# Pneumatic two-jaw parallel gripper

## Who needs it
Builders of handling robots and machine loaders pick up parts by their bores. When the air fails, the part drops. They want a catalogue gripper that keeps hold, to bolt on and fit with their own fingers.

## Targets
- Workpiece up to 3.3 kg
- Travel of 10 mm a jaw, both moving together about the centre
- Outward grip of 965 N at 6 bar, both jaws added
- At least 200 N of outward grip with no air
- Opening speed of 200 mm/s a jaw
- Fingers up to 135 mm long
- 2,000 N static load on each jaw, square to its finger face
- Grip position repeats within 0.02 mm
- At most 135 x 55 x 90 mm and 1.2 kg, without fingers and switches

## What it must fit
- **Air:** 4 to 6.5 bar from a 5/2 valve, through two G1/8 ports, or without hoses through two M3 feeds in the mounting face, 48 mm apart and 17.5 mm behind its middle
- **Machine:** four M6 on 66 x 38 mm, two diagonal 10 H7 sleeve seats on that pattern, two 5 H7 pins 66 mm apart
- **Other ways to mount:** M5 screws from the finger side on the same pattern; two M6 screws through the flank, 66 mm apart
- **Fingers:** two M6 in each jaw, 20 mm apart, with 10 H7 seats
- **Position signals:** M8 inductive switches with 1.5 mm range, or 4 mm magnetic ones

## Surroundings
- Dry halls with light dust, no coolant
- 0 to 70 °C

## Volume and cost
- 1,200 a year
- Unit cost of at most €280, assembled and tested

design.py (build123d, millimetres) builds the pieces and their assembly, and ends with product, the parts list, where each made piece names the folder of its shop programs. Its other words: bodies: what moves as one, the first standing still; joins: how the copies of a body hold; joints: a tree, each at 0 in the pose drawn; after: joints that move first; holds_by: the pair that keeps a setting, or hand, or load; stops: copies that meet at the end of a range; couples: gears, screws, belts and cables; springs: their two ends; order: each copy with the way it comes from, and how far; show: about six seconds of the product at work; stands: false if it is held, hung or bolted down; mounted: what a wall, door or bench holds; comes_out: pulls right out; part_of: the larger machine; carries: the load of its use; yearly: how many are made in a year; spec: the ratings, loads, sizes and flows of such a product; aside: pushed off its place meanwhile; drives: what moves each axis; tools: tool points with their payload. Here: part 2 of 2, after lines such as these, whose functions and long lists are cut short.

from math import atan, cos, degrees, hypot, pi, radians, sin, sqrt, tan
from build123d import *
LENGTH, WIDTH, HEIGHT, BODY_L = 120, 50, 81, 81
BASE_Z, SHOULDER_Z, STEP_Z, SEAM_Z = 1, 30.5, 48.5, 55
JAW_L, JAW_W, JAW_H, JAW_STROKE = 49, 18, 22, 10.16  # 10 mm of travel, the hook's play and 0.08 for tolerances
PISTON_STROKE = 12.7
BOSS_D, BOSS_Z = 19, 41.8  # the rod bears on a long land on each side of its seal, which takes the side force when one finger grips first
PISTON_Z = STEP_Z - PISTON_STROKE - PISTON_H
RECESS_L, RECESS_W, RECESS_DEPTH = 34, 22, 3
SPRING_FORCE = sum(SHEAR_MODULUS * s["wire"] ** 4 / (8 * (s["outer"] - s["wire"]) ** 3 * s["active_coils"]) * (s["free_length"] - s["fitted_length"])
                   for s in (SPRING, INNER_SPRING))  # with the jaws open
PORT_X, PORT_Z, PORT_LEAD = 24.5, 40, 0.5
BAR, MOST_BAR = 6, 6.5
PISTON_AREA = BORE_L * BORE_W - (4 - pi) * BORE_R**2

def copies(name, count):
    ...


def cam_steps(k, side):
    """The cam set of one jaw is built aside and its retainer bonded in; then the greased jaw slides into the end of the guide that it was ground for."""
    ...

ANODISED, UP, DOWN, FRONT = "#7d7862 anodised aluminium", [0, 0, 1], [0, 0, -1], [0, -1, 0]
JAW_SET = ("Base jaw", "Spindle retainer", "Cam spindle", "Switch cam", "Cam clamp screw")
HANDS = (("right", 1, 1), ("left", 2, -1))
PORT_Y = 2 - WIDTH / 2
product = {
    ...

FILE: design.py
    "order": [
        {"group": "body", "steps": [
            {"put": ["Housing-1"]},
            {"put": ["Gallery plug-1", "Port plug-1"], "from": FRONT, "travel": 12},
            {"put": ["Feed plug-3"], "from": UP, "travel": 15},
            {"put": ["Rod seal-1"], "from": UP, "travel": 35},  # it is folded to pass the bore and opens in its groove
            *cam_steps(1, 1),
            *cam_steps(2, -1),
            {"put": ["Wedge hook-1"], "from": DOWN, "travel": 50, "aside": {f"{name}-{k}": [side * JAW_STROKE, 0, 0] for name in JAW_SET for _, k, side in HANDS}},
            {"group": "piston", "steps": [
                {"put": ["Piston-1"]},
                {"put": [*copies("Magnet", 2), "Centre seal-1"], "from": DOWN, "travel": 25},
                {"put": ["Piston seal-1"], "from": UP, "travel": 25}]},  # it is stretched over the land
            {"put": ["@piston"], "from": UP, "travel": 35},
            {"put": ["Piston screw-1"], "from": UP, "travel": 40}]},  # class 12.9, 10 N m, with thread locker
        # The plugged cover lies on its mounting face in a fixture: its grooves and seats face up, and take the greased seals, the sleeves and the springs in sight
        {"put": ["Spring cover-1"]},
        {"put": copies("Feed plug", 2), "from": UP, "travel": 10},
        {"put": ["Cover seal-1", *copies("Passage seal", 2), *copies("Centring sleeve", 2)], "from": DOWN, "travel": 15},
        {"put": ["Spring-1", "Inner spring-1"], "from": DOWN, "travel": 40},
        {"put": ["@body"], "from": DOWN, "travel": 60},  # lowered jaws up; the fixture clamps it against the springs and is turned over for the screws
        {"put": copies("Cover screw", 4), "from": UP, "travel": 40},  # class 12.9, 4 N m, with thread locker
        {"put": ["Cover sheet-1"], "from": DOWN, "travel": 10},
        {"put": copies("Sheet screw", 4), "from": DOWN, "travel": 15},  # with thread locker
        # The brackets' screws bear on plastic: 0.15 N m, with thread locker
        {"put": ["Sensor bracket-1"], "from": [1, 0, 0], "travel": 25},
        {"put": copies("Bracket screw", 6)[:3], "from": [1, 0, 0], "travel": 30},
        {"put": ["Sensor bracket-2"], "from": [-1, 0, 0], "travel": 25},
        {"put": copies("Bracket screw", 6)[3:], "from": [-1, 0, 0], "travel": 30},
        {"put": ["Switch stop-1"], "from": UP, "travel": 65},
        {"put": ["Stop screw-1", "Label-1"], "from": FRONT, "travel": 10},
    ],
    "show": [{"move": {"piston": to}, "seconds": 1.5} for to in (PISTON_STROKE, 0, PISTON_STROKE, 0)],
    "stands": False,
    "mounted": ["Spring cover-1"],
    "part_of": "handling robot",
    "carries": [{"on": copies("Base jaw", 2), "newtons": 2000}],
    "spec": {
        "size": [LENGTH, WIDTH, HEIGHT],
        "grams": 1000,
        "mates": [["Housing-1", "G1/8"], ["Spring cover-1", "M6"], ["Base jaw-1", "M6"]],
        "work": [{"drive": "piston", "by": "fluid", "out": "right jaw", "travel": JAW_STROKE, "newtons": 965, "rated": round(PISTON_AREA * BAR / 10 + SPRING_FORCE)}],
        "loads": [{"in": "Housing-1", "bar": MOST_BAR}, {"in": "Spring cover-1", "bar": MOST_BAR}],
        "flows": [  # each port fills and vents its own side of the piston; the two never join
            {"of": "air", "bar": BAR, "in": [-PORT_X, PORT_Y, PORT_Z], "out": [0, 0, SEAM_Z + 10], "bore": 2},
            {"of": "air", "bar": BAR, "in": [PORT_X, PORT_Y, PORT_Z], "out": [(BOSS_D + RECESS_L) / 4, 0, PISTON_Z + RECESS_DEPTH / 2], "bore": 2},
        ],
    },
}
